We need an air-operated diaphragm valve for the chemical supply cabinets we sell to chip factories. It shuts off hydrofluoric, hydrochloric and sulphuric acid, ammonia, peroxide and ultrapure water, at 10 to 50 °C and up to 5 bar from either side. It must shut by itself when the air fails. The liquid may touch only materials that leave no metal in it. I want 100 l/min of water through it for no more than 0.2 bar loss, 100,000 cycles, and no more than 2 ml left inside after draining. A leak must reach a sensor before it reaches the cabinet, and operators must see open or shut without power. Wearing parts have to come out with the pipework left in place.

It joins 1 1/2 inch PFA tube, 38.1 mm outside and 33.7 mm inside, which installers flare on site. Both ends are in line, 44 mm above the cabinet's floor plate. The plate has two tapped M6 holes on a diagonal, 39 mm apart along the pipe and 88 mm across it. Control air is 5 to 7 bar through a G 1/8 fitting; exhaust and sensor lines are M5. Keep it within 240 mm along the pipe, 150 mm across and 320 mm high, and under 5.5 kg, because the plates are plastic. There are acid fumes all round it.

We'll build about 600 a year. Factory cost should be around €700, with any tooling paid back in three years. We have CNC mills and lathes, a sheet-metal corner and a cleanroom for assembly. Outside we can get castings, mouldings, extrusions, weldments, springs, seals, coatings and printed parts.

# The design

**What the valve has to withstand**

I rate the liquid side at 5.9 bar and 5 to 65 °C, to leave room for pump surges and warm chemicals. Three cases set the sizes:
- shut, with liquid pressure on both sides lifting the closure;
- open, on the weakest air, 5 bar;
- years of clamping on fluoropolymers that creep.

**Decisions**

1. **A flat seat on a standpipe, not a weir.** A weir valve for this tube needs a diaphragm opening of about 60 mm and some 15 mm of travel. Liquid would lift it with 0.59 × π/4 × 60² = 1,670 N. With a quarter in hand and springs of 81 N/mm, it would need about 3,300 N when open, plus seal drag. A 100 mm piston gives 3,770 N, which leaves a margin of only 1.1. A wider piston would fit, but it and the longer travel would add width and height. I choose a 32 mm seat on top of a standpipe, closed by a plug. A lift of 8 mm, a quarter of the bore, opens as much area round the seat's edge as the bore has. The inlet narrows to 31 mm.

2. **Two wetted pieces.** The body is PFA. Plug, flexing web and rim are one piece of modified PTFE, so no thread or metal is wetted. The web is about 0.6 mm thick, with a 2 mm radius where it meets the plug. A 46 mm disc backs it when shut and a retainer backs it when open.

3. **Springs that shut against full pressure.** The web's lifted area reaches about midway between the 46 mm disc and the retainer's 62 mm flat, so to 54 mm: 0.59 × π/4 × 54² = 1,350 N. Two nested springs give 1,870 N shut, or 1,790 N once the body has bedded down by 1 mm. That is 1.3 times the lift. The seat's 3 mm land covers 330 mm², so it carries 5.4 to 5.7 MPa without liquid. The piston stays 4 mm above its floor, so the body can bed down that far before the seat loses its load.

4. **One 100 mm piston.** The springs reach 2,520 N when open. At 5 bar the piston gives 0.5 × π/4 × (100² − 20²) = 3,770 N. An 80 mm piston would give 2,360 N and not open fully without liquid pressure to help it. A 120 mm one with 15 mm walls would use up the 150 mm width. Two small pistons in tandem would cost height and seals.

5. **A sprung clamp on the diaphragm's rim.** PTFE and PFA creep, so a solid clamp would lose its grip. Four disc springs in series press the retainer down with about 3,400 N once the plastics have bedded in. The rim bears on a land 1.5 mm wide, 340 mm², so at 10 MPa. I estimate 2,500 N after 2 mm more creep.

6. **A cage that keeps threads out of the body's clamp.** Screws into PFA would loosen. Instead the body stands on ribs in a base, and six stainless posts tie the base to the actuator's housing. The cage carries 1,870 + 3,400 = 5,270 N, or 880 N a post. Screws at 1.2 N·m give about 1,200 N each (torque over 0.2 × 5 mm). What creep of the plastics under the washers leaves of that is still to be worked out.

7. **PVDF for the actuator.** It bears the fumes. The housing holds about 0.8 litre of material; the same shape in stainless steel would weigh over 6 kg. A thin steel shell would meet the mass limit but need welding and coating. Posts and springs must be metal, so they are stainless and PTFE coated.

8. **A dry space that reports leaks.** An O-ring round the body's top closes the housing. Liquid that passes web or rim collects round the retainer and leaves by an M5 port just above the rim. A second M5 port vents the spring room.

9. **Tube ends.** The flared tube sits over a nose on the body, and a nut with a 45 degree seat squeezes it there. The nut's 66 mm thread runs on a collar outside the nose, away from the liquid.

10. **Position.** A red rod on the stem rises 8 mm into a clear cap. The cap is of PVC, because ammonia fumes can craze PC and hide the rod.

**Where the money goes into moulds, and where it does not**

Three years make 1,800 valves.
- Body: moulded and annealed; then foot, seat and rim are milled. A PFA block of 182 × 80 × 94 mm weighs 2.9 kg, and more than half would become chips.
- Base (glass-filled PP) and tube nuts (PVDF): moulded. Their ribs, flutes and large thread then cost no machining.
- Housing, cover, piston, retainer and backing disc: turned from PVDF. The housing's 15 mm walls would sink in a mould, and turning needs no tool money.
- Diaphragm and guide bush: turned from PTFE, which does not flow like a melt. The web's dry side is cut in the solid, then the wetted side on a formed nest.
- Stem and posts: turned from 316 stainless, with milled flats.
- Indicator rod and cap: turned from red and clear PVC.
- Label: die cut.
- Coiled to order: closing springs. Bought: disc springs, O-rings, screws, washers, lock nut, circlip.

**Building it without fighting the springs**

1. Screw the posts to the base from below, on washers, holding each by its flats. Lower the body in.
2. On the bench, fit piston, O-ring, washer and lock nut to the stem, then the indicator rod and the greased rings.
3. Press the guide bush with its O-ring into the housing and fit the circlip. Insert stem and piston from above.
4. Add the closing springs and draw the cover down evenly by twelve screws. They engage 27 mm and the springs are compressed 24 mm at most with the air off, so the same screws let them down safely. Fit the cap.
5. From below, fit the rim O-ring, disc springs, retainer and backing disc, and screw on the diaphragm.
6. Put washers on the posts, set the actuator on the body and tighten six flange screws crosswise. The disc springs take up 5.8 mm; the screws engage 9 mm.
7. Apply the label and add the tube nuts.

**Against the brief**

- Liquids, no metal: met by choice of material; only PFA and PTFE are wetted.
- 5 bar from either side, 10 to 50 °C: designed for 5.9 bar and 5 to 65 °C. In the worst direction, pressure on the outlet alone, liquid lifts the plug with 0.59 × π/4 × (54² − 35²) = 780 N and seal drag takes about 130 N. The seat keeps (1,790 − 780 − 130) / 330 = 2.7 MPa. Tightness is to be tested.
- Shuts without air: calculated, to be tested, because the lifted area is an estimate. With 1,350 N of lift and about 130 N of seal drag, 310 N remains.
- Opens on 5 bar: met by calculation, 1.4 times springs and drag.
- 100 l/min at 0.2 bar: estimated at 0.11 bar, to be tested.
- 100,000 cycles: to be tested. I estimate 4 to 5 % bending strain in the web, up to 6 % after creep, which is past PTFE's elastic range. This is the main risk: before release the web must be reshaped for less strain, or fatigue data must show that this PTFE bears it. The test belongs at 65 °C.
- 2 ml after draining: pools at most 0.4 mm deep over 2,450 mm² hold under 1 ml; drops that cling to the walls are to be tested. This needs both tubes to fall away from the valve. Drained through the outlet alone, the standpipe keeps over 30 ml, a miss, so the buyer must say how the cabinet drains; if only that way, the inlet tube needs a low drain of its own.
- Leak to a sensor: met for the diaphragm and its rim, except with ammonia, which attacks the FKM of the rim, stem and bush O-rings that close the dry space; they must become FFKM. Missed at the two tube joints, which would drip into the cabinet. Before release each joint needs a closed, removable shell that drains to the sensor, fits in the 6 mm under the nut and has been tried on a leaking joint.
- Visible position: met while the cap stays clear.
- Service in line: met for diaphragm, seals and springs, which come off with the actuator after six screws. These lie under the wide cylinder and need an angled key. Under a shelf at 320 mm the indicator cap must come off first, because the actuator has to rise 40 mm to clear the body. Missed for the seat, which is part of the body. A separate seat would add a joint in the acid, so the buyer must answer before release: may the tube joints be opened, and each tube drawn back up to 29 mm to clear its nose, to change the body when its seat wears?
- Tube, air, exhaust, sensor and plate interfaces: met as drawn, with ports 44 mm up, slots 39 × 88 mm apart, G 1/8 and two M5. The flared joint's tightness is to be tested. The flange overhangs the foot screws with 81 mm between, so they need a short or angled key.
- Size: met, 214 × 130 × 286 mm against 240 × 150 × 320; the shells may add 13 mm at each end.
- Mass: estimated at 4.6 kg against 5.5, without the shells, to be weighed.
- Acid fumes: to be tested. Posts and screws are coated stainless, but the washers are bare, and HF can attack glass at the base's surface. The washers need the screws' coat, and the base a filler other than glass if the test shows attack.
- €700, and tools paid back in three years: not costed; both need quotes for moulds and parts. Moulding only body, base and nuts, and turning the rest, serve both.

Other trade-offs: thread friction alone holds the tube nuts, and the rim's clamp fades with creep. Both stay open: the nuts need a lock, and the least load that keeps the rim tight must be calculated. The model still lacks the shells round the tube joints.

design.py (build123d, millimetres) builds the pieces and their assembly, and ends with product, the parts list, where each made piece names the folder of its shop programs. Its other words: bodies: what moves as one, the first standing still; joins: how the copies of a body hold; joints: a tree, each at 0 in the pose drawn; flexible: thin and springy; stops: copies that meet at the end of a range; springs: their two ends; order: each copy with the way it comes from, and how far; show: about six seconds of the product at work; comes_out: pulls right out; flexes: a piece that bends as the hinge; in_place: wound, tied or threaded where it sits; yearly: how many are made in a year; spec: the ratings, loads, sizes and flows of such a product.

FILE: design.py
"""Air-operated PFA diaphragm valve, two-way, normally closed, with flare fittings for 1 1/2 inch tube."""
import math

from build123d import *


# Heights above the mounting face, valve shut
PORT_Z, COLUMN_Z, FLANGE_Z, LABEL_Z, AIR_Z, TOP_Z = 44, 64, 97, 139.5, 198, 272
BODY_Z, SEAT_Z, RIM_Z, FLOOR_Z = 23.9, 69, 101, 183  # body's foot, seat, diaphragm rim, cylinder floor
LEAK_Z, VENT_Z = 107, 243  # ports on the outlet side
STROKE = 8  # a quarter of the seat's bore; the springs bed the body down by 1, which adds to it
CREEP_GAP = 4  # room left under the shut piston
DRAFT, EDGE = 0.6, 0.5
SLOPE = math.tan(math.radians(DRAFT))

# Threads: major diameter, pitch
M5, M10, M12, M14 = (5, 0.8), (10, 1.5), (12, 1.75), (14, 1)
AIR_THREAD = (9.728, 0.907)  # G 1/8, ISO 228
NUT_THREAD = (66, 3)  # the maker's own
SCREW_L, BASE_SCREW_L = 40, 60
M5_CLEAR, M5_WASHER_D, M5_WASHER_T, M12_WASHER_T = 5.5, 10, 1, 2.5

# Base
POST_CIRCLE, CORNER_ANGLE = 92, 40
POST_ANGLES = [side + a for side in (0, 180) for a in (CORNER_ANGLE, 90, 180 - CORNER_ANGLE)]
POSTS = [(POST_CIRCLE / 2 * math.cos(math.radians(a)), POST_CIRCLE / 2 * math.sin(math.radians(a))) for a in POST_ANGLES]
PLINTH_H, CRADLE_D, CRADLE_H, COLUMN_D = 16, 77.5, 51, 14
BASE_WALL, BASE_RIB, HEAD_POCKET_D, HEAD_POCKET_H, WAIST_Z = 3, 2.5, 10.6, 14, 32
FOOT_X, FOOT_TIP, FOOT_W, FOOT_L = 19.5, 51, 14, 18
SLOT_W, SLOT_Y = 6.6, 44  # ISO 273 clearance for M6

# Body
BODY_D, BELLY_D, SHOULDER_Z, SHOULDER_H = 80, 70, 51.5, 10
TUBE_OD, TUBE_ID = 38.1, 33.7  # 1 1/2 inch PFA tube
BODY_WALL, BODY_FLOOR, BOWL_D, PIPE_D, TUNNEL_D = 4.5, 3.5, 70.6, 40, 37.5
SEAT_BORE, SEAT_LAND = 32, 3  # the closing springs put 5.5 MPa on the land
INLET_D, OUTLET_D, FLOOR_STEP = 31, 32.4, 0.5  # inner ends of the tapered bores; each floor lies just under its bore, to drain
RIM_D, RIM_T, BAND_H, BAND_LEAD = 77, 4, 8, 0.6  # counterbore for the diaphragm's rim, and the band that the housing seals on
COLLAR_X, COLLAR_END, COLLAR_WALL, COLLAR_BACK, COLLAR_RIB = 43, 79, 5, 3.5, 1.8  # threaded collar
FLARE_X, NOSE_X, NOSE_D, NOSE_R = 62, 91, 43, 3.5  # nose for the flared tube
FOOT, SHOULDER, SEAT, RIM = (z - PORT_Z for z in (BODY_Z, SHOULDER_Z, SEAT_Z, RIM_Z))  # above the port axis

# Tube nut
NUT_X, NUT_L, NUT_D, NUT_GRIP_L, NUT_END_D = 49, 58, 76, 38, 67
FLUTES, FLUTE_D, FLUTE_DEPTH, FLUTE_START = 60, 7, 0.5, 8
NUT_HOLE, NUT_HOLE_L = TUBE_OD + 0.4, 13.5
NUT_WALL, NUT_SEAT = 4, 3.8
NUT_THREAD_L = NUT_GRIP_L - NUT_WALL

# Tie post
POST_D, POST_AF, POST_FLAT_L = 9.5, 8, 17
POST_L = FLANGE_Z - COLUMN_Z - 2 * M5_WASHER_T
POST_TAP = 11

# Diaphragm, backing disc and retainer
PLUG_D, PLUG_NECK, PLUG_H, PLUG_HEAD, PLUG_CONE = 41, 24, 26, 6, 15
RIM_LAND, RIM_RELIEF, RIM_LEAD, RIM_GRIP = 1.5, 0.3, 1, 0.1  # the whole clamp bears on a land at the bowl's edge
WEB_T, WEB_ROOT, WEB_R, WEB_GAP = 0.6, 0.8, 35, 0.1  # the disc backs the web when shut, the retainer when open
WEB_RISE = RIM_Z + WEB_T - SEAT_Z - PLUG_H
WEB_CREST = PLUG_NECK / 2 + math.sqrt(WEB_R ** 2 - (WEB_R - WEB_RISE) ** 2)
DISC_D, DISC_T, DISC_BORE = 46, 8, 10.2
RETAINER_D, RETAINER_H, RETAINER_STEP, RETAINER_BORE, RETAINER_FLAT_D, RETAINER_SWEEP = RIM_D - 0.4, 14, 7, DISC_D + 1.4, 62, 2.5
DRAIN_D, DRAIN_AT = 2.5, 3
RETAINER_Z = RIM_Z + RIM_T

# Four disc springs DIN 2093 C 63 in series clamp the rim: 3400 N once bedded in, 2500 N after 2 mm more of creep
CLAMP_SPRINGS, CLAMP_D, CLAMP_BORE, CLAMP_T, CLAMP_FREE, CLAMP_FITTED = 4, 63, 31, 1.8, 4.15, 2.7
CLAMP_POCKET = CLAMP_D + 1
CLAMP_Z = RETAINER_Z + RETAINER_H
CLAMP_ROOF = CLAMP_Z + CLAMP_SPRINGS * CLAMP_FITTED - FLANGE_Z

# Housing and cover
FLANGE_D, FLANGE_H, NECK_D, NECK_H, CONE_D, CONE_H, DRUM_D = 103, 29, 80, 47, 92, 10, 130
COVER_SCREWS, COVER_CIRCLE, BOSS_D, BOSS_H = 12, 114, 42, 1
COVER_T, SPIGOT_H, COVER_TAP = 12, 12, 29  # the screws engage 27 and so let the springs down fully
CYLINDER_D, WELL_D, WELL_H = 100, 50, 8
MOUTH_D, MOUTH_H, MOUTH_LEAD = 102, 21, 3  # the piston's O-ring passes the vent untouched
PORT_TAP, PORT_L, AIR_WAY = 8, 15, 3
AIR_SPOT, M5_SPOT, SPOT_DEPTH = 16, 10, 0.8  # flat faces for the fittings' seals, ISO 1179-1 at the G 1/8
COVER_Z = TOP_Z - COVER_T
HOUSING_H = COVER_Z - FLANGE_Z
SOCKET_D, SOCKET_H = BODY_D + 0.4, RETAINER_Z + RETAINER_STEP + 1 - FLANGE_Z  # body and retainer slide in it, clear of its roof
COVER_HOLES = [(p.position.X, p.position.Y) for p in PolarLocations(COVER_CIRCLE / 2, COVER_SCREWS, 180 / COVER_SCREWS)]
LABEL_L, LABEL_H, LABEL_T, LABEL_START = 100, 26, 0.2, 205
LABEL_ARC = math.degrees(LABEL_L / (NECK_D / 2 + LABEL_T / 2))

# O-rings (bore, cord) and their grooves (diameter, width); all are dry, and fitted with fluorocarbon grease
PISTON_RING, PISTON_GROOVE = (93, 4), (93.4, 5.2)
STEM_RING, STEM_GROOVE = (16, 2.5), (16, 3.3)
BUSH_RING, BUSH_GROOVE = (27, 2), (27, 2.7)
HUB_RING, HUB_GROOVE = (12, 2), (15.1, 2.7)
RIM_RING, RIM_GROOVE, RIM_GROOVE_AT = (80, 2), (83.1, 2.7), 2  # round the body, so that a leak can leave only by its port

# Guide bush
BUSH_D, BUSH_L, BUSH_COLLAR_D, BUSH_COLLAR_H, BUSH_GRIP, BUSH_GROOVE_AT = 30, 40, 35.6, 4, 0.08, 29
CLIP_BORE, CLIP_T, CLIP_GROOVE, CLIP_SINK = 36, 1.5, (38, 1.6), 5  # DIN 472
CLIP_Z = FLOOR_Z - WELL_H - CLIP_SINK
BUSH_Z = CLIP_Z - BUSH_L

# Piston
HUB_D, HUB_H, HUB_BORE, PISTON_PLAY, SKIRT_D, LAND_AT, LAND_H = 44, 17, 12.1, 0.4, 96, 36, 18
PISTON_Z = FLOOR_Z - WELL_H + CREEP_GAP
PISTON_H = COVER_Z - SPIGOT_H - STROKE - PISTON_Z

# Nested closing springs, 1870 N shut (1790 N once bedded in) and 2520 N open
OUTER_SPRING = {"wire": 9, "outer": 82, "active_coils": 3, "free_length": 85, "fitted_length": 61}
INNER_SPRING = {"wire": 7, "outer": 60, "active_coils": 4.5, "free_length": 86, "fitted_length": 64}
OUTER_POCKET, INNER_POCKET = OUTER_SPRING["outer"] + 3, INNER_SPRING["outer"] + 2
INNER_SPRING_Z = PISTON_Z + HUB_H
OUTER_SPRING_Z = INNER_SPRING_Z + 1.5
INNER_SEAT = INNER_SPRING_Z + INNER_SPRING["fitted_length"] - COVER_Z
OUTER_SEAT = OUTER_SPRING_Z + OUTER_SPRING["fitted_length"] - COVER_Z

# Stem
STEM_D, STEM_PLAY, STEM_STUD, STEM_THREAD_L = 20, 0.2, 23, 21
HOLD_AT, HOLD_AF, HOLD_L, TIP_L, CENTRE_H = 10, 17, 10, 12, 2.5
STEM_GROOVES_AT = (36, 53)
STEM_Z = SEAT_Z + PLUG_H + DISC_T
STEM_L = PISTON_Z - STEM_Z
TIP_AT = STEM_L + HUB_H + STEM_THREAD_L
PLUG_TAP = STEM_STUD - DISC_T + 2.5

# Indicator
CAP_D, CAP_H, ROD_D = 17, 13, 9
CAP_BORE, CAP_TOP, CAP_THREAD_L, ROD_TAP = 10, 2, 8, TIP_L + 2
CAP_Z = TOP_Z + BOSS_H
ROD_Z = STEM_Z + TIP_AT
ROD_L = CAP_Z + 1 - ROD_Z


def steps(start, *rows):
    """Half the section of a stepped round, from height start up through rows of (diameter, length)."""
    for d, length in rows:
        with Locations((0, start)):
            Rectangle(d / 2, length, align=Align.MIN)
        start += length


def groove(size, *heights):
    """Cuts an O-ring's groove into a half section, centred on each height."""
    with Locations(*[(size[0] / 2, z) for z in heights]):
        Rectangle(2 * size[1], size[1], align=(Align.MIN, Align.CENTER), mode=Mode.SUBTRACT)


def rims(builder, *places):
    """The circular edges at each (diameter, height)."""
    circles = builder.edges().filter_by(GeomType.CIRCLE)
    return [e for e in circles for d, z in places if abs(e.radius - d / 2) + (e.arc_center - Vector(0, 0, z)).length < 1e-3]


def tap_drill(thread):
    return round(thread[0] - thread[1], 1)


def drill_depth(thread, tapped):
    return tapped + 2.5 * thread[1]


def relief(thread):
    """Diameter and width of the groove that ends a thread."""
    return thread[0] - 1.4 * thread[1], 2 * thread[1]


def tapped_hole(thread, depth):
    """A blind thread with its tap drill's run-on, into the face at the current locations."""
    for d, length in ((thread[0], depth), (tap_drill(thread), drill_depth(thread, depth))):
        Cylinder(d / 2, length, align=(Align.CENTER, Align.CENTER, Align.MAX), mode=Mode.SUBTRACT)


def make_base():
    corner_x, corner_y = POSTS[0]
    well_r, notch_r = BELLY_D / 2 + 0.2, PIPE_D / 2 + 0.2
    with BuildSketch() as columns:  # the corner columns are joined by end walls, the middle ones by webs to the cradle
        with GridLocations(2 * corner_x, 0, 2, 1):
            SlotCenterToCenter(2 * corner_y, COLUMN_D, rotation=90)
        SlotCenterToCenter(POST_CIRCLE, COLUMN_D, rotation=90)
    with BuildSketch() as ribs:  # rings under the body's wall and under the seat, and a spoke to each column
        for radius in (BELLY_D / 2 - 1, PIPE_D / 2 - 0.5):
            Circle(radius)
            Circle(radius - BASE_WALL, mode=Mode.SUBTRACT)
        for angle in POST_ANGLES[:3]:
            Rectangle(CRADLE_D + 2, BASE_RIB, rotation=angle)
    with BuildPart() as base:
        with BuildSketch():
            Polygon(*POSTS, align=None)
        extrude(amount=PLINTH_H, taper=DRAFT)
        with BuildSketch(), PolarLocations(0, 2), Locations((FOOT_X, -FOOT_TIP)):  # forked feet
            RectangleRounded(FOOT_W, FOOT_L, 1, align=(Align.CENTER, Align.MIN))
            SlotCenterToCenter(2 * (FOOT_TIP - SLOT_Y), SLOT_W, rotation=90, mode=Mode.SUBTRACT)
        extrude(amount=PLINTH_H, taper=DRAFT)
        with BuildSketch():
            Circle(CRADLE_D / 2)
        extrude(amount=CRADLE_H, taper=DRAFT)
        extrude(columns.sketch, amount=COLUMN_Z, taper=DRAFT)
        with BuildSketch(Plane.XY.offset(COLUMN_Z).reverse()):  # well for the body
            Circle(well_r + SLOPE * (COLUMN_Z - PLINTH_H))
            Rectangle(2 * (corner_x - BASE_WALL) + COLUMN_D, 2 * corner_y - COLUMN_D)
            Rectangle(COLUMN_D - 2 * BASE_WALL, POST_CIRCLE - COLUMN_D)
        extrude(amount=COLUMN_Z - PLINTH_H, taper=DRAFT, mode=Mode.SUBTRACT)
        with BuildSketch(Plane.XZ):  # room for the body's shoulder
            Polygon((0, SHOULDER_Z), (BELLY_D / 2 + EDGE, SHOULDER_Z), (BODY_D / 2 + EDGE, SHOULDER_Z + SHOULDER_H),
                    (BODY_D / 2 + EDGE + 0.1, COLUMN_Z), (0, COLUMN_Z), align=None)
        revolve(mode=Mode.SUBTRACT)
        with BuildSketch(Plane.YZ), Locations((0, PORT_Z)):  # notches for the ports
            Circle(notch_r)
            Trapezoid(2 * (notch_r + SLOPE * COLUMN_Z), COLUMN_Z, 90 + DRAFT, align=(Align.CENTER, Align.MIN))
        extrude(amount=POST_CIRCLE, both=True, mode=Mode.SUBTRACT)
        with BuildSketch(Plane.XY.offset(PLINTH_H)):
            add(ribs.sketch)
        extrude(amount=BODY_Z - PLINTH_H, taper=DRAFT)
        with BuildSketch():  # cored underside
            Polygon(*POSTS, align=None)
            Rectangle(2 * corner_x + COLUMN_D, 2 * corner_y)
            offset(amount=-BASE_WALL, kind=Kind.INTERSECTION)
            with PolarLocations(0, 2), Locations((FOOT_X, SLOT_W / 2 + BASE_WALL - SLOT_Y)):
                Rectangle(FOOT_W - 2 * BASE_WALL, SLOT_W + 1, align=(Align.CENTER, Align.MIN))
            add(ribs.sketch, mode=Mode.SUBTRACT)
            with Locations(*POSTS):
                Circle(COLUMN_D / 2, mode=Mode.SUBTRACT)
        extrude(amount=PLINTH_H - BASE_WALL, taper=DRAFT, mode=Mode.SUBTRACT)
        with BuildSketch(), Locations(*POSTS):  # pockets for the screws' heads and washers
            Circle(HEAD_POCKET_D / 2)
        extrude(amount=HEAD_POCKET_H, taper=DRAFT, mode=Mode.SUBTRACT)
        for low, high in ((0, WAIST_Z), (WAIST_Z, COLUMN_Z)):  # screw holes, cored from both ends
            with Locations((0, 0, (low + high) / 2)), Locations(*POSTS):
                Cone(*(M5_CLEAR / 2 + SLOPE * abs(z - WAIST_Z) for z in (low, high)), high - low, mode=Mode.SUBTRACT)
    return base.part


def port():  # a pipe along +x with its threaded collar and the nose that takes the flared tube
    nose, collar, root = NOSE_D / 2, NUT_THREAD[0] / 2, COLLAR_X + COLLAR_BACK
    inner = collar - COLLAR_WALL
    with BuildPart() as part:
        with BuildSketch() as section:
            Polygon((0, 0), (NOSE_X, 0), (NOSE_X, nose - EDGE), (root, nose), (root, inner), (COLLAR_END, inner + EDGE),
                    (COLLAR_END, collar - 2), (COLLAR_END - 2, collar), (COLLAR_X + 2, collar), (COLLAR_X + 0.2, collar - 2),
                    (COLLAR_X, PIPE_D / 2), (0, PIPE_D / 2), align=None)
            fillet(section.vertices().group_by(Axis.X)[-1].sort_by(Axis.Y)[-1], NOSE_R)
        revolve(axis=Axis.X)
        with BuildSketch(Plane.YZ.offset(root)), PolarLocations((nose + inner) / 2, 6):  # ribs tie the collar to the nose
            Rectangle(inner - nose + 3, COLLAR_RIB)
        extrude(amount=FLARE_X - root, taper=DRAFT)
    return part.part


def bowl(stock=0):  # the room in and round the standpipe, which the inlet tunnel crosses
    bore, pipe, wall, floor, top = SEAT_BORE / 2, PIPE_D / 2, BELLY_D / 2 - BODY_WALL, FOOT + BODY_FLOOR, RIM + RIM_T + 2
    with BuildPart() as room:
        with BuildSketch(Plane.XZ):
            Polygon((0, SEAT + stock), (bore + SEAT_LAND - stock, SEAT + stock), (bore + SEAT_LAND + 0.4, SEAT - 0.4), (pipe - 0.2, floor),
                    (wall, floor), (wall + EDGE, SHOULDER + 1), (BOWL_D / 2 - 0.4, SHOULDER + SHOULDER_H + EDGE), (BOWL_D / 2, RIM),
                    (BOWL_D / 2 + 0.1, top), (0, top), align=None)
        revolve()
        with BuildSketch(Plane.YZ):
            Circle(TUNNEL_D / 2)
            Trapezoid(TUNNEL_D - 2 * SLOPE * FOOT, -FOOT, 90 - DRAFT, align=(Align.CENTER, Align.MAX))
        extrude(amount=-BELLY_D, mode=Mode.SUBTRACT)
        with BuildSketch(Plane.XY.offset(SEAT + 1).reverse()):
            Circle(bore)
        extrude(amount=SEAT + 1 - floor - FLOOR_STEP, taper=DRAFT)
    return room.part


def port_bores():  # the inlet ends in the standpipe, the outlet in the bowl
    with BuildPart() as bores:
        with BuildSketch():
            for mouth, end, d in ((-NOSE_X - 1, -1, INLET_D), (NOSE_X + 1, PIPE_D / 2 + 1, OUTLET_D)):
                Polygon((end, 0), (mouth, 0), (mouth, TUBE_ID / 2), (end, d / 2), align=None)
        revolve(axis=Axis.X)
    return bores.part


def inlet_pocket():  # cores out the foot under the inlet tunnel
    with BuildPart() as pocket:
        with BuildSketch(Plane.XY.offset(FOOT - 2)):
            Circle(BELLY_D / 2 - 1.5)
            Circle(PIPE_D / 2 - 1, mode=Mode.SUBTRACT)
            Rectangle(BELLY_D, TUNNEL_D - BODY_FLOOR, align=(Align.MAX, Align.CENTER), mode=Mode.INTERSECT)
        extrude(amount=-FOOT, taper=2 * DRAFT)
        Cylinder(TUNNEL_D / 2, BELLY_D, rotation=(0, 90, 0), mode=Mode.SUBTRACT)
    return pocket.part


def make_body(stock=0):
    """About the crossing of port axis and stem axis. With stock, it is the moulding before it is milled."""
    top = RIM + RIM_T
    with BuildPart() as body:
        with BuildSketch(Plane.XZ):
            Polygon((0, FOOT - 2.5 * stock), (BELLY_D / 2, FOOT - stock / 2), (BELLY_D / 2, SHOULDER), (BODY_D / 2, SHOULDER + SHOULDER_H),
                    (BODY_D / 2, top), (0, top), align=None)
            steps(top - BAND_H, (BODY_D + 2 * stock, BAND_H))
        revolve()
        pipe = port()
        with PolarLocations(0, 2):
            add(pipe)
        for room in (bowl(stock), port_bores(), inlet_pocket()):
            add(room, mode=Mode.SUBTRACT)
        if not stock:
            with BuildSketch(Plane.XZ):  # counterbore, and the lead-in for the housing's O-ring
                steps(RIM, (RIM_D, RIM_T))
                with Locations((BODY_D / 2, top)):
                    Polygon((0, 0), (-BAND_LEAD, 0), (0, -BAND_LEAD / math.tan(math.radians(30))), align=None)
            revolve(mode=Mode.SUBTRACT)
    return body.part


def make_tube_nut():
    grip, end, thread, hole = NUT_D / 2, NUT_END_D / 2, NUT_THREAD[0] / 2, NUT_HOLE / 2
    lip, roof, flare = NUT_L - NUT_HOLE_L, NUT_L - NUT_WALL, hole + NUT_SEAT
    with BuildPart() as nut:
        with BuildSketch(Plane.XZ):
            Polygon((hole, 0), (grip, 0), (grip - EDGE, NUT_GRIP_L), (end, NUT_GRIP_L), (end - EDGE, NUT_L), (hole + 0.2, NUT_L),
                    (hole, lip), align=None)
        revolve()
        with BuildSketch(Plane.XZ):  # the thread, and a 45 degree seat that squeezes the flare on the nose by a tenth
            Polygon((0, 0), (thread + 1, 0), (thread, 1), (thread, NUT_THREAD_L), (end - NUT_WALL, NUT_THREAD_L),
                    (end - NUT_WALL - EDGE, roof), (flare + 0.8, roof), (flare + 0.6, lip - NUT_SEAT), (flare, lip - NUT_SEAT),
                    (hole, lip), (0, lip), align=None)
        revolve(mode=Mode.SUBTRACT)
        fillet(rims(nut, (NUT_END_D - 2 * EDGE, NUT_L)), 3)
        fillet(rims(nut, (NUT_D - 2 * EDGE, NUT_GRIP_L), (NUT_HOLE + 0.4, NUT_L)), 1.5)
        with PolarLocations(grip - FLUTE_DEPTH + FLUTE_D / 2, FLUTES, 180 / FLUTES), Locations(Location((0, 0, FLUTE_START), (0, -DRAFT, 0))):
            Cylinder(FLUTE_D / 2, NUT_GRIP_L, align=(Align.CENTER, Align.CENTER, Align.MIN), mode=Mode.SUBTRACT)
    return nut.part


def make_tie_post():
    with BuildPart() as post:
        with BuildSketch():
            Circle(POST_D / 2)
        extrude(amount=POST_L)
        chamfer(rims(post, (POST_D, 0), (POST_D, POST_L)), 0.3)
        with Locations(Pos(0, 0, POST_L), Rot(180, 0, 0)):
            tapped_hole(M5, POST_TAP)
        with Locations((0, 0, POST_L / 2)), GridLocations(0, POST_AF + POST_D, 1, 2):
            Box(POST_D, POST_D, POST_FLAT_L, mode=Mode.SUBTRACT)
    return post.part


def make_diaphragm():  # plug, arched web and rim in one piece
    rim, neck, span, edge = RIM_Z - SEAT_Z, PLUG_NECK / 2, BOWL_D / 2, (RIM_D + RIM_GRIP) / 2
    with BuildPart() as diaphragm:
        with BuildSketch(Plane.XZ) as section:
            with BuildLine():
                plug = Polyline((neck, PLUG_H), (0, PLUG_H), (0, 0), (PLUG_D / 2, 0), (PLUG_D / 2, PLUG_HEAD), (neck, PLUG_HEAD + PLUG_CONE),
                                (neck, PLUG_H - WEB_ROOT))
                ring = Polyline((WEB_CREST, rim), (span + RIM_LAND, rim), (edge - RIM_RELIEF, rim + RIM_RELIEF), (edge, rim + RIM_LEAD),
                                (edge, rim + RIM_T), (span, rim + RIM_T), (span, rim + WEB_T), (WEB_CREST, rim + WEB_T))
                TangentArc(ring @ 0, plug @ 1, tangent=(-1, 0))
                TangentArc(ring @ 1, plug @ 0, tangent=(-1, 0))
            make_face()
            for root, radius in ((plug @ 1, 2), ((span, rim + WEB_T), 1)):
                fillet(section.vertices().sort_by_distance(root)[0], radius)
        revolve()
        chamfer(rims(diaphragm, (PLUG_D, 0)), EDGE)
        with Locations((0, 0, PLUG_H)):
            tapped_hole(M10, PLUG_TAP)
    return diaphragm.part


def make_backing_disc():  # spreads the stem's thrust over the plug and backs the web's inner half
    with BuildPart() as disc:
        with BuildSketch(Plane.XZ) as section:
            steps(0, (DISC_D, DISC_T))
            with Locations((WEB_CREST, WEB_RISE - WEB_R)):
                Circle(WEB_R + WEB_GAP, mode=Mode.SUBTRACT)
            fillet(section.vertices().group_by(Axis.X)[-1].sort_by(Axis.Y)[0], 1)
        revolve()
        Hole(DISC_BORE / 2)
        chamfer(rims(disc, (DISC_BORE, DISC_T)), EDGE)
    return disc.part


def make_retainer():  # takes the disc springs' thrust to the diaphragm's rim, and its lip backs the web's outer half
    bore, lip, boss, low = RETAINER_BORE / 2, BOWL_D / 2 - WEB_GAP, CLAMP_POCKET / 2 - 0.2, WEB_T + WEB_GAP - RIM_T
    with BuildPart() as retainer:
        with BuildSketch(Plane.XZ):
            with BuildLine():
                outline = Polyline((RETAINER_FLAT_D / 2, low), (lip, low), (lip, 0), (RETAINER_D / 2, 0), (RETAINER_D / 2, RETAINER_STEP),
                                   (boss, RETAINER_STEP), (boss, RETAINER_H), (bore, RETAINER_H), (bore, low + RETAINER_SWEEP))
                TangentArc(outline @ 0, outline @ 1, tangent=(-1, 0))
            fillet(make_face().vertices().sort_by_distance(outline @ 1)[0], 1.5)
        revolve()
        chamfer(rims(retainer, (RETAINER_D, RETAINER_STEP), (2 * lip, low)), 1)
        with Locations(Plane((RETAINER_D / 2, 0, DRAIN_AT), z_dir=(1, 0, 0))):  # leads from the back of the web to the leak port
            Hole(DRAIN_D / 2, RETAINER_D / 2)
    return retainer.part


def side_ports():
    """Air port, vent and leak port of the housing: spot face and its diameter, thread, and bore of the passage."""
    def spot(d, z, way):
        return Plane(Vector(way) * (d / 2 - SPOT_DEPTH) + (0, 0, z - FLANGE_Z), z_dir=way)

    return [(spot(DRUM_D, AIR_Z, (0, -1, 0)), AIR_SPOT, AIR_THREAD, AIR_WAY),
            (spot(DRUM_D, VENT_Z, (1, 0, 0)), M5_SPOT, M5, tap_drill(M5)),
            (spot(FLANGE_D, LEAK_Z, (1, 0, 0)), M5_SPOT, M5, tap_drill(M5))]


def make_housing():
    cone_z, mouth_z = FLANGE_H + NECK_H, HOUSING_H - MOUTH_H
    with BuildPart() as housing:
        with BuildSketch(Plane.XZ):
            steps(0, (FLANGE_D, FLANGE_H), (NECK_D, NECK_H))
            Polygon((0, cone_z), (CONE_D / 2, cone_z), (DRUM_D / 2, cone_z + CONE_H), (DRUM_D / 2, HOUSING_H), (0, HOUSING_H), align=None)
        revolve()
        with BuildSketch(Plane.XZ):  # seats for body, disc springs and bush, and the cylinder
            steps(0, (SOCKET_D, SOCKET_H), (CLAMP_POCKET, CLAMP_ROOF - SOCKET_H))
            steps(0, (BUSH_D, CLIP_Z - BUSH_COLLAR_H - FLANGE_Z), (CLIP_BORE, BUSH_COLLAR_H + CLIP_SINK),
                  (WELL_D, WELL_H), (CYLINDER_D, COVER_Z - FLOOR_Z))
            Polygon((0, mouth_z), (CYLINDER_D / 2, mouth_z - MOUTH_LEAD), (MOUTH_D / 2, mouth_z), align=None)
            steps(mouth_z, (MOUTH_D, MOUTH_H))
            steps(RIM_GROOVE_AT, RIM_GROOVE)
            steps(CLIP_Z - FLANGE_Z, CLIP_GROOVE)
        revolve(mode=Mode.SUBTRACT)
        chamfer(rims(housing, (SOCKET_D, 0)), EDGE)
        chamfer(rims(housing, (FLANGE_D, 0), (CLAMP_POCKET, SOCKET_H), (BUSH_D, CLIP_Z - BUSH_COLLAR_H - FLANGE_Z), (MOUTH_D, HOUSING_H)), 0.8)
        with BuildSketch():
            with Locations(*POSTS):
                Circle(M5_CLEAR / 2)
        extrude(amount=FLANGE_H, mode=Mode.SUBTRACT)
        with Locations((0, 0, HOUSING_H)), Locations(*COVER_HOLES):
            tapped_hole(M5, COVER_TAP)
        for face, spot_d, thread, d in side_ports():
            with BuildSketch(face):
                Circle(spot_d / 2)
            extrude(amount=2 * SPOT_DEPTH, mode=Mode.SUBTRACT)
            with Locations(face):
                tapped_hole(thread, PORT_TAP)
                Hole(d / 2, PORT_L)
    return housing.part


def make_guide_bush():
    with BuildPart() as bush:
        with BuildSketch(Plane.XZ):
            steps(0, (BUSH_D + BUSH_GRIP, BUSH_L - BUSH_COLLAR_H), (BUSH_COLLAR_D, BUSH_COLLAR_H))
            groove(BUSH_GROOVE, BUSH_GROOVE_AT)
        revolve()
        Hole(STEM_D / 2)
        chamfer(rims(bush, (BUSH_D + BUSH_GRIP, 0), (STEM_D, BUSH_L)), 1)
    return bush.part


def make_stem():
    shaft, tip = STEM_D - STEM_PLAY, TIP_AT + TIP_L
    with BuildPart() as stem:
        with BuildSketch(Plane.XZ):
            steps(-STEM_STUD, (M10[0], STEM_STUD), (shaft, STEM_L), (M12[0], HUB_H + STEM_THREAD_L), relief(M5), (M5[0], TIP_L - relief(M5)[1]))
            groove(STEM_GROOVE, *STEM_GROOVES_AT)
        revolve()
        chamfer(rims(stem, (M10[0], -STEM_STUD), (M12[0], TIP_AT)), 1)
        chamfer(rims(stem, (shaft, 0), (shaft, STEM_L), (M5[0], tip)), EDGE)
        with Locations((0, 0, CENTRE_H / 2 - STEM_STUD)):  # 60 degree centre
            Cone(CENTRE_H * math.tan(math.radians(30)), 0, CENTRE_H, mode=Mode.SUBTRACT)
        with Locations((0, 0, HOLD_AT)), GridLocations(0, HOLD_AF + STEM_D, 1, 2):  # flats to hold it while the nut is tightened
            Box(STEM_D, STEM_D, HOLD_L, mode=Mode.SUBTRACT)
    return stem.part


def make_piston():
    land, low, high = CYLINDER_D - PISTON_PLAY, LAND_AT - LAND_H / 2, LAND_AT + LAND_H / 2
    with BuildPart() as piston:
        with BuildSketch(Plane.XZ):
            steps(0, (HUB_D, WELL_H), (SKIRT_D, low - WELL_H), (land, LAND_H), (SKIRT_D, PISTON_H - high))
            groove(PISTON_GROOVE, LAND_AT)
        revolve()
        with BuildSketch(Plane.XZ):  # room for the hub's O-ring, and the spring seats
            steps(HUB_H - HUB_GROOVE[1], HUB_GROOVE, (INNER_POCKET, OUTER_SPRING_Z - INNER_SPRING_Z), (OUTER_POCKET, PISTON_H))
        revolve(mode=Mode.SUBTRACT)
        Hole(HUB_BORE / 2)
        chamfer(rims(piston, (HUB_BORE, 0)), EDGE)
        chamfer(rims(piston, (HUB_D, 0), (SKIRT_D, WELL_H), (land, low), (land, high), (SKIRT_D, PISTON_H), (OUTER_POCKET, PISTON_H)), 1)
    return piston.part


def make_cover():
    spigot = MOUTH_D - 0.2
    with BuildPart() as cover:
        with BuildSketch(Plane.XZ):
            steps(-SPIGOT_H, (spigot, SPIGOT_H), (DRUM_D, COVER_T), (BOSS_D, BOSS_H))
        revolve()
        with BuildSketch(Plane.XZ):  # spring seats
            steps(-SPIGOT_H, (OUTER_POCKET, SPIGOT_H + OUTER_SEAT), (INNER_POCKET, INNER_SEAT - OUTER_SEAT))
        revolve(mode=Mode.SUBTRACT)
        chamfer(rims(cover, (spigot, -SPIGOT_H), (OUTER_POCKET, -SPIGOT_H), (DRUM_D, COVER_T)), 1)
        Hole(M14[0] / 2)
        with Locations(*COVER_HOLES):
            Hole(M5_CLEAR / 2)
    return cover.part


def make_indicator_rod():
    with BuildPart() as rod:
        with BuildSketch():
            Circle(ROD_D / 2)
        extrude(amount=ROD_L)
        chamfer(rims(rod, (ROD_D, 0), (ROD_D, ROD_L)), EDGE)
        with Locations(Rot(180, 0, 0)):
            tapped_hole(M5, ROD_TAP)
    return rod.part


def make_indicator_cap():
    with BuildPart() as cap:
        with BuildSketch(Plane.XZ):
            steps(-CAP_THREAD_L, (M14[0], CAP_THREAD_L - relief(M14)[1]), relief(M14), (CAP_D, CAP_H))
        revolve()
        fillet(rims(cap, (CAP_D, CAP_H)), 1.5)
        chamfer(rims(cap, (M14[0], -CAP_THREAD_L)), EDGE)
        with BuildSketch(Plane.XY.offset(CAP_H - CAP_TOP)):
            Circle(CAP_BORE / 2)
        extrude(amount=-CAP_H - CAP_THREAD_L, mode=Mode.SUBTRACT)
    return cap.part


def make_label():
    with BuildPart() as label:
        with BuildSketch(Plane.XZ), Locations((NECK_D / 2, 0)):
            Rectangle(LABEL_T, LABEL_H, align=Align.MIN)
        revolve(revolution_arc=LABEL_ARC)
    return label.part


def make_sleeve(outer, bore, length):
    with BuildPart() as sleeve:
        with BuildSketch():
            Circle(outer / 2)
            Circle(bore / 2, mode=Mode.SUBTRACT)
        extrude(amount=length)
    return sleeve.part


def make_spring(size):  # the room that the coils take
    return make_sleeve(size["outer"], size["outer"] - 2 * size["wire"], size["fitted_length"])


def make_clamp_spring():  # as fitted, about its middle height
    bore, edge, half = CLAMP_BORE / 2, CLAMP_D / 2, CLAMP_FITTED / 2
    with BuildPart() as spring:
        with BuildSketch(Plane.XZ):
            Polygon((edge, -half), (edge, CLAMP_T - half), (bore, half), (bore, half - CLAMP_T), align=None)
        revolve()
    return spring.part


def make_o_ring(bore, cord):  # as sold, before its groove squeezes it
    with BuildPart() as ring:
        Torus((bore + cord) / 2, cord / 2)
    return ring.part


def make_screw(length):  # ISO 4762 M5
    with BuildPart() as screw:
        with BuildSketch(Plane.XZ):
            steps(-length, (M5[0], length), (8.5, 5))
        revolve()
        chamfer(rims(screw, (8.5, 5), (M5[0], -length)), 0.4)
        with BuildSketch(Plane.XY.offset(5)):
            RegularPolygon(2, 6, major_radius=False)
        extrude(amount=-2.75, mode=Mode.SUBTRACT)
    return screw.part


def make_lock_nut(thread, flats, height, collar):  # ISO 7040
    with BuildPart() as nut:
        with BuildSketch():
            RegularPolygon(flats / 2, 6, major_radius=False)
        extrude(amount=height)
        with BuildSketch():
            Circle(0.45 * flats)
        extrude(amount=height + collar)
        Hole(thread[0] / 2)
    return nut.part


def make_circlip():  # DIN 472 as it sits in its groove, of even width and without its eyes
    with BuildPart() as clip:
        with BuildSketch(Plane.XZ), Locations((CLIP_GROOVE[0] / 2, 0)):
            Rectangle(3.5, CLIP_T, align=(Align.MAX, Align.MIN))
        revolve(revolution_arc=320)
    return clip.part


if __name__ == "__main__":
    tube_nut, post, washer = make_tube_nut(), make_tie_post(), make_sleeve(M5_WASHER_D, 5.3, M5_WASHER_T)
    screw, base_screw, stem_ring, clamp_spring = make_screw(SCREW_L), make_screw(BASE_SCREW_L), make_o_ring(*STEM_RING), make_clamp_spring()
    assembly = Compound(children=[
        Location() * make_base(),  # Base-1
        Location((0, 0, PORT_Z)) * make_body(),  # Body-1
        *[Location((side * NUT_X, 0, PORT_Z), (0, side * 90, 0)) * tube_nut for side in (-1, 1)],  # Tube nut
        *[Location((x, y, COLUMN_Z + M5_WASHER_T), (0, 0, angle)) * post for (x, y), angle in zip(POSTS, POST_ANGLES)],  # Tie post
        *[Location((x, y, z)) * washer for z in (COLUMN_Z, FLANGE_Z - M5_WASHER_T) for x, y in POSTS],  # Post washer
        *[Location((x, y, HEAD_POCKET_H - M5_WASHER_T)) * washer for x, y in POSTS],  # Base washer
        *[Location((x, y, HEAD_POCKET_H - M5_WASHER_T), (180, 0, 0)) * base_screw for x, y in POSTS],  # Base screw
        Location((0, 0, SEAT_Z)) * make_diaphragm(),  # Diaphragm-1
        Location((0, 0, SEAT_Z + PLUG_H)) * make_backing_disc(),  # Backing disc-1
        Location((0, 0, RETAINER_Z)) * make_retainer(),  # Retainer-1
        *[Location((0, 0, CLAMP_Z + (n + 0.5) * CLAMP_FITTED), (180 * n, 0, 0)) * clamp_spring for n in range(CLAMP_SPRINGS)],  # Disc spring
        Location((0, 0, FLANGE_Z + RIM_GROOVE_AT + RIM_GROOVE[1] / 2)) * make_o_ring(*RIM_RING),  # Rim O-ring-1
        Location((0, 0, FLANGE_Z)) * make_housing(),  # Housing-1
        *[Location((x, y, FLANGE_Z + FLANGE_H)) * washer for x, y in POSTS],  # Flange washer
        *[Location((x, y, FLANGE_Z + FLANGE_H + M5_WASHER_T)) * screw for x, y in POSTS],  # Flange screw
        Location((0, 0, BUSH_Z)) * make_guide_bush(),  # Guide bush-1
        Location((0, 0, BUSH_Z + BUSH_GROOVE_AT)) * make_o_ring(*BUSH_RING),  # Bush O-ring-1
        Location((0, 0, CLIP_Z)) * make_circlip(),  # Circlip-1
        Location((0, 0, STEM_Z)) * make_stem(),  # Stem-1
        *[Location((0, 0, STEM_Z + z)) * stem_ring for z in STEM_GROOVES_AT],  # Stem O-ring
        Location((0, 0, PISTON_Z)) * make_piston(),  # Piston-1
        Location((0, 0, PISTON_Z + LAND_AT)) * make_o_ring(*PISTON_RING),  # Piston O-ring-1
        Location((0, 0, INNER_SPRING_Z - HUB_GROOVE[1] / 2)) * make_o_ring(*HUB_RING),  # Hub O-ring-1
        Location((0, 0, INNER_SPRING_Z)) * make_sleeve(24, 13, M12_WASHER_T),  # Stem washer-1
        Location((0, 0, INNER_SPRING_Z + M12_WASHER_T)) * make_lock_nut(M12, 18, 10.8, 3.6),  # Stem nut-1
        Location((0, 0, OUTER_SPRING_Z)) * make_spring(OUTER_SPRING),  # Outer spring-1
        Location((0, 0, INNER_SPRING_Z)) * make_spring(INNER_SPRING),  # Inner spring-1
        Location((0, 0, ROD_Z)) * make_indicator_rod(),  # Indicator rod-1
        Location((0, 0, COVER_Z)) * make_cover(),  # Cover-1
        *[Location((x, y, TOP_Z)) * washer for x, y in COVER_HOLES],  # Cover washer
        *[Location((x, y, TOP_Z + M5_WASHER_T)) * screw for x, y in COVER_HOLES],  # Cover screw
        Location((0, 0, CAP_Z)) * make_indicator_cap(),  # Indicator cap-1
        Location((0, 0, LABEL_Z), (0, 0, LABEL_START)) * make_label(),  # Label-1
    ])


def copies(name, last, first=1):
    return [f"{name}-{n}" for n in range(first, last + 1)]


def made(folder, material, finish, *threads):
    return {"folder": folder, "material": material, "finish": finish, "threads": list(threads)}


def thread_of(size, male, start, length, way=(0, 0, 1)):
    return {"male": male, "d": size[0], "pitch": size[1], "from": list(start), "to": list(Vector(start) + Vector(way) * length)}


def o_ring(size):
    return {"bought": f"ORING {size[0]}x{size[1]}", "material": "rubber FKM", "finish": "black rubber"}


def stainless(name, finish="stainless steel"):
    return {"bought": name, "material": "stainless steel 316", "finish": finish}


def put(names, travel, way=(0, 0, 1)):
    return {"put": [names] if isinstance(names, str) else names, "from": list(way), "travel": travel}


DOWN = (0, 0, -1)
NATURAL, PTFE_COAT, SCREW_COAT = "#ece6e8 plastic", "#3f3a73 paint", "#d8d8dc paint"
BODY_THREADS = [thread_of(NUT_THREAD, True, (side * COLLAR_X, 0, 0), COLLAR_END - COLLAR_X, (side, 0, 0)) for side in (-1, 1)]
NUT_THREADS = [thread_of(NUT_THREAD, False, (0, 0, 0), NUT_THREAD_L)]
LIQUID_BAR, AIR_BAR = 5.9, (5, 7)
AIR_FORCE = round(AIR_BAR[0] / 10 * math.pi / 4 * (CYLINDER_D ** 2 - STEM_D ** 2))

product = {
    "name": "PFA pneumatic diaphragm valve",
    "yearly": 600,
    "pieces": {
        "Base": made("base", "PP-GF30", "#f1eadf plastic"),
        "Body": made("body", "PFA", "#dcd3e0 plastic", *BODY_THREADS),
        "Tube nut": made("tube_nut", "PVDF", "#f0eaf0 plastic", *NUT_THREADS),
        "Tie post": made("tie_post", "stainless steel 316", PTFE_COAT,
                         thread_of(M5, False, (0, 0, 0), POST_TAP), thread_of(M5, False, (0, 0, POST_L), -POST_TAP)),
        # The diaphragm is of modified PTFE, for its flex life
        "Diaphragm": made("diaphragm", "PTFE", "white plastic", thread_of(M10, False, (0, 0, PLUG_H), -PLUG_TAP)),
        "Backing disc": made("backing_disc", "PVDF", NATURAL),
        "Retainer": made("retainer", "PVDF", NATURAL),
        "Housing": made("housing", "PVDF", NATURAL, *[thread_of(M5, False, (x, y, HOUSING_H), -COVER_TAP) for x, y in COVER_HOLES],
                        *[thread_of(size, False, face.origin, -PORT_TAP, face.z_dir) for face, _, size, _ in side_ports()]),
        "Guide bush": made("guide_bush", "PTFE", "white plastic"),
        "Stem": made("stem", "stainless steel 316", "stainless steel", thread_of(M10, True, (0, 0, -STEM_STUD), STEM_STUD - DISC_T / 2),
                     thread_of(M12, True, (0, 0, TIP_AT), -STEM_THREAD_L), thread_of(M5, True, (0, 0, TIP_AT), TIP_L)),
        "Piston": made("piston", "PVDF", NATURAL),
        # The springs are of hard-drawn wire, preset, and wound to opposite hands
        "Outer spring": made("outer_spring", "stainless steel 304", PTFE_COAT),
        "Inner spring": made("inner_spring", "stainless steel 304", PTFE_COAT),
        "Cover": made("cover", "PVDF", NATURAL, thread_of(M14, False, (0, 0, COVER_T + BOSS_H), INNER_SEAT - COVER_T - BOSS_H)),
        "Indicator rod": made("indicator_rod", "PVC", "red plastic", thread_of(M5, False, (0, 0, 0), ROD_TAP)),
        "Indicator cap": made("indicator_cap", "PVC", "clear", thread_of(M14, True, (0, 0, 0), -CAP_THREAD_L)),
        "Label": made("label", "PET", "#c9bcc2 plastic") | {"flexible": True},
        "Flange screw": stainless(f"ISO4762 M5x{SCREW_L}", SCREW_COAT),
        "Cover screw": stainless(f"socket cap screw M5x{SCREW_L}, fully threaded", SCREW_COAT) | {"threads": [thread_of(M5, True, (0, 0, 0), -SCREW_L)]},
        "Base screw": stainless(f"ISO4762 M5x{BASE_SCREW_L}", SCREW_COAT),
        **{f"{place} washer": stainless("ISO7089 M5") for place in ("Base", "Post", "Flange", "Cover")},
        "Disc spring": {"bought": f"disc spring DIN 2093 {CLAMP_D}x{CLAMP_BORE}x{CLAMP_T}, free height {CLAMP_FREE}",
                        "material": "stainless spring steel 301", "finish": PTFE_COAT},
        "Circlip": {"bought": "circlip DIN 472 36x1.5", "material": "stainless spring steel 301", "finish": "stainless steel", "flexible": True},
        "Stem washer": stainless("ISO7089 M12"),
        "Stem nut": stainless("ISO7040 M12"),
        "Rim O-ring": o_ring(RIM_RING),
        "Bush O-ring": o_ring(BUSH_RING),
        "Stem O-ring": o_ring(STEM_RING),
        "Piston O-ring": o_ring(PISTON_RING),
        "Hub O-ring": o_ring(HUB_RING),
    },
    "bodies": {
        "frame": ["Base-1", "Body-1", "Housing-1"],
        # Only the diaphragm's plug goes with the stem; its web flexes and its rim stays clamped
        "stem": ["Stem-1", "Diaphragm-1", "Backing disc-1", "Stem O-ring-1", "Stem O-ring-2", "Piston-1", "Piston O-ring-1",
                 "Hub O-ring-1", "Stem washer-1", "Stem nut-1", "Indicator rod-1"],
        "inlet nut": ["Tube nut-1"],
        "outlet nut": ["Tube nut-2"],
    },
    "joins": [
        ["Diaphragm-1", "Body-1", "press"],  # at the rim only, where the retainer also clamps it
        ["Guide bush-1", "Housing-1", "press"],
        ["Circlip-1", "Housing-1", "snap"],  # closed with pliers and let go in its groove
        ["Indicator rod-1", "Stem-1", "glue"],  # adhesive locks the thread
        ["Label-1", "Housing-1", "glue"],  # its own pressure-sensitive backing
    ],
    "joints": [{"name": "lift", "type": "slide", "on": "frame", "moves": "stem", "at": [0, 0, SEAT_Z + PLUG_H], "axis": [0, 0, 1],
                "range": [0, STROKE], "flexes": "Diaphragm-1"},
               # At 0 each nut is tight on the user's flared tube, which is not drawn
               *[{"name": name, "type": "screw", "on": "frame", "moves": name, "at": [side * COLLAR_END, 0, PORT_Z], "axis": [side, 0, 0],
                  "pitch": NUT_THREAD[1], "range": [0, 360 * (COLLAR_END - NUT_X) / NUT_THREAD[1]], "comes_out": True}
                 for name, side in (("inlet nut", -1), ("outlet nut", 1))]],
    "stops": [{"joint": "lift", "at": 0, "between": ["Diaphragm-1", "Body-1"]},
              {"joint": "lift", "at": STROKE, "between": ["Piston-1", "Cover-1"]}],
    "springs": [{"copy": name, "from": ["frame", [0, 0, z + size["fitted_length"]]], "to": ["stem", [0, 0, z]]}
                for name, size, z in (("Outer spring-1", OUTER_SPRING, OUTER_SPRING_Z), ("Inner spring-1", INNER_SPRING, INNER_SPRING_Z))],
    "order": [  # threaded pieces are screwed along their straight moves
        {"put": ["Base-1"]},
        put(copies("Base washer", 6), 20, DOWN),
        put(copies("Base screw", 6), 80, DOWN),
        put(copies("Post washer", 6), 20),
        put(copies("Tie post", 6), 20),  # each is held by its flats while its screw is turned
        put("Body-1", 90),
        put(copies("Post washer", 12, 7), 20),
        {"group": "bush set", "steps": [{"put": ["Guide bush-1"]}, {"put": ["Bush O-ring-1"], "in_place": "opened"}]},
        {"group": "piston set", "steps": [  # the nut is tightened on the bench, against the stem's flats
            {"put": ["Stem-1"]},
            put("Piston-1", 60),
            *[put(f"{name}-1", 50) for name in ("Hub O-ring", "Stem washer", "Stem nut", "Indicator rod")],
            {"put": ["Piston O-ring-1", *copies("Stem O-ring", 2)], "in_place": "opened"}]},
        {"group": "actuator", "steps": [
            {"put": ["Housing-1"]},
            put("@bush set", 135),
            put("Circlip-1", 95),
            put("@piston set", 185),
            put("Inner spring-1", 85),
            put("Outer spring-1", 85),
            put("Cover-1", 40),  # its screws draw it down the last 20 against the closing springs
            put(copies("Cover washer", COVER_SCREWS), 15),
            put(copies("Cover screw", COVER_SCREWS), 45),
            put("Indicator cap-1", 15),
            {"put": ["Rim O-ring-1"], "in_place": "opened"},
            *[put(name, 55, DOWN) for name in reversed(copies("Disc spring", CLAMP_SPRINGS))],
            *[put(f"{name}-1", 45, DOWN) for name in ("Retainer", "Backing disc", "Diaphragm")]]},
        put("@actuator", 45),  # the flange screws draw it down the last 6 against the disc springs
        *[{"put": copies(name, first + 2, first), "path": [[0, 0, lift], [0, side, 0]]}
          for name, lift in (("Flange washer", 5), ("Flange screw", 40.5)) for first, side in ((1, 60), (4, -60))],
        {"put": ["Label-1"], "in_place": "wound"},  # peeled and smoothed on
        put("Tube nut-1", 55, (-1, 0, 0)),
        put("Tube nut-2", 55, (1, 0, 0)),
    ],
    "show": [*[{"move": {"inlet nut": turn, "outlet nut": turn}, "seconds": 1} for turn in (720, 0)],
             *[{"move": {"lift": at}, "seconds": 1} for at in (STROKE, 0, STROKE, 0)]],
    "spec": {
        "size": [2 * (NUT_X + NUT_L), DRUM_D, CAP_Z + CAP_H],
        "bar": LIQUID_BAR,
        "range_c": [5, 65],
        "wetted": ["Body-1", "Diaphragm-1"],
        "meets": ["HF", "HCl", "H2SO4", "NH4OH", "H2O2", "ultrapure water"],
        "mates": [*[["Housing-1", name, list(face.origin + (0, 0, FLANGE_Z)), list(face.z_dir)]
                    for name, (face, *_) in zip(("G1/8", "M5", "M5"), side_ports())],
                  *[["Body-1", "flare fitting 1-1/2", [side * NOSE_X, 0, PORT_Z], [side, 0, 0]] for side in (-1, 1)]],
        "flows": [{"of": "acid", "bar": LIQUID_BAR, "in": [2 - NOSE_X, 0, PORT_Z], "out": [NOSE_X - 2, 0, PORT_Z],
                   "open": {"lift": STROKE}, "shut": {"lift": 0}, "bore": INLET_D}],
        "loads": [{"in": "Body-1", "bar": LIQUID_BAR}, {"in": "Housing-1", "bar": AIR_BAR[1]}],
        "work": [{"drive": "lift", "by": "fluid", "out": "lift", "travel": STROKE, "rated": AIR_FORCE}],
    },
}
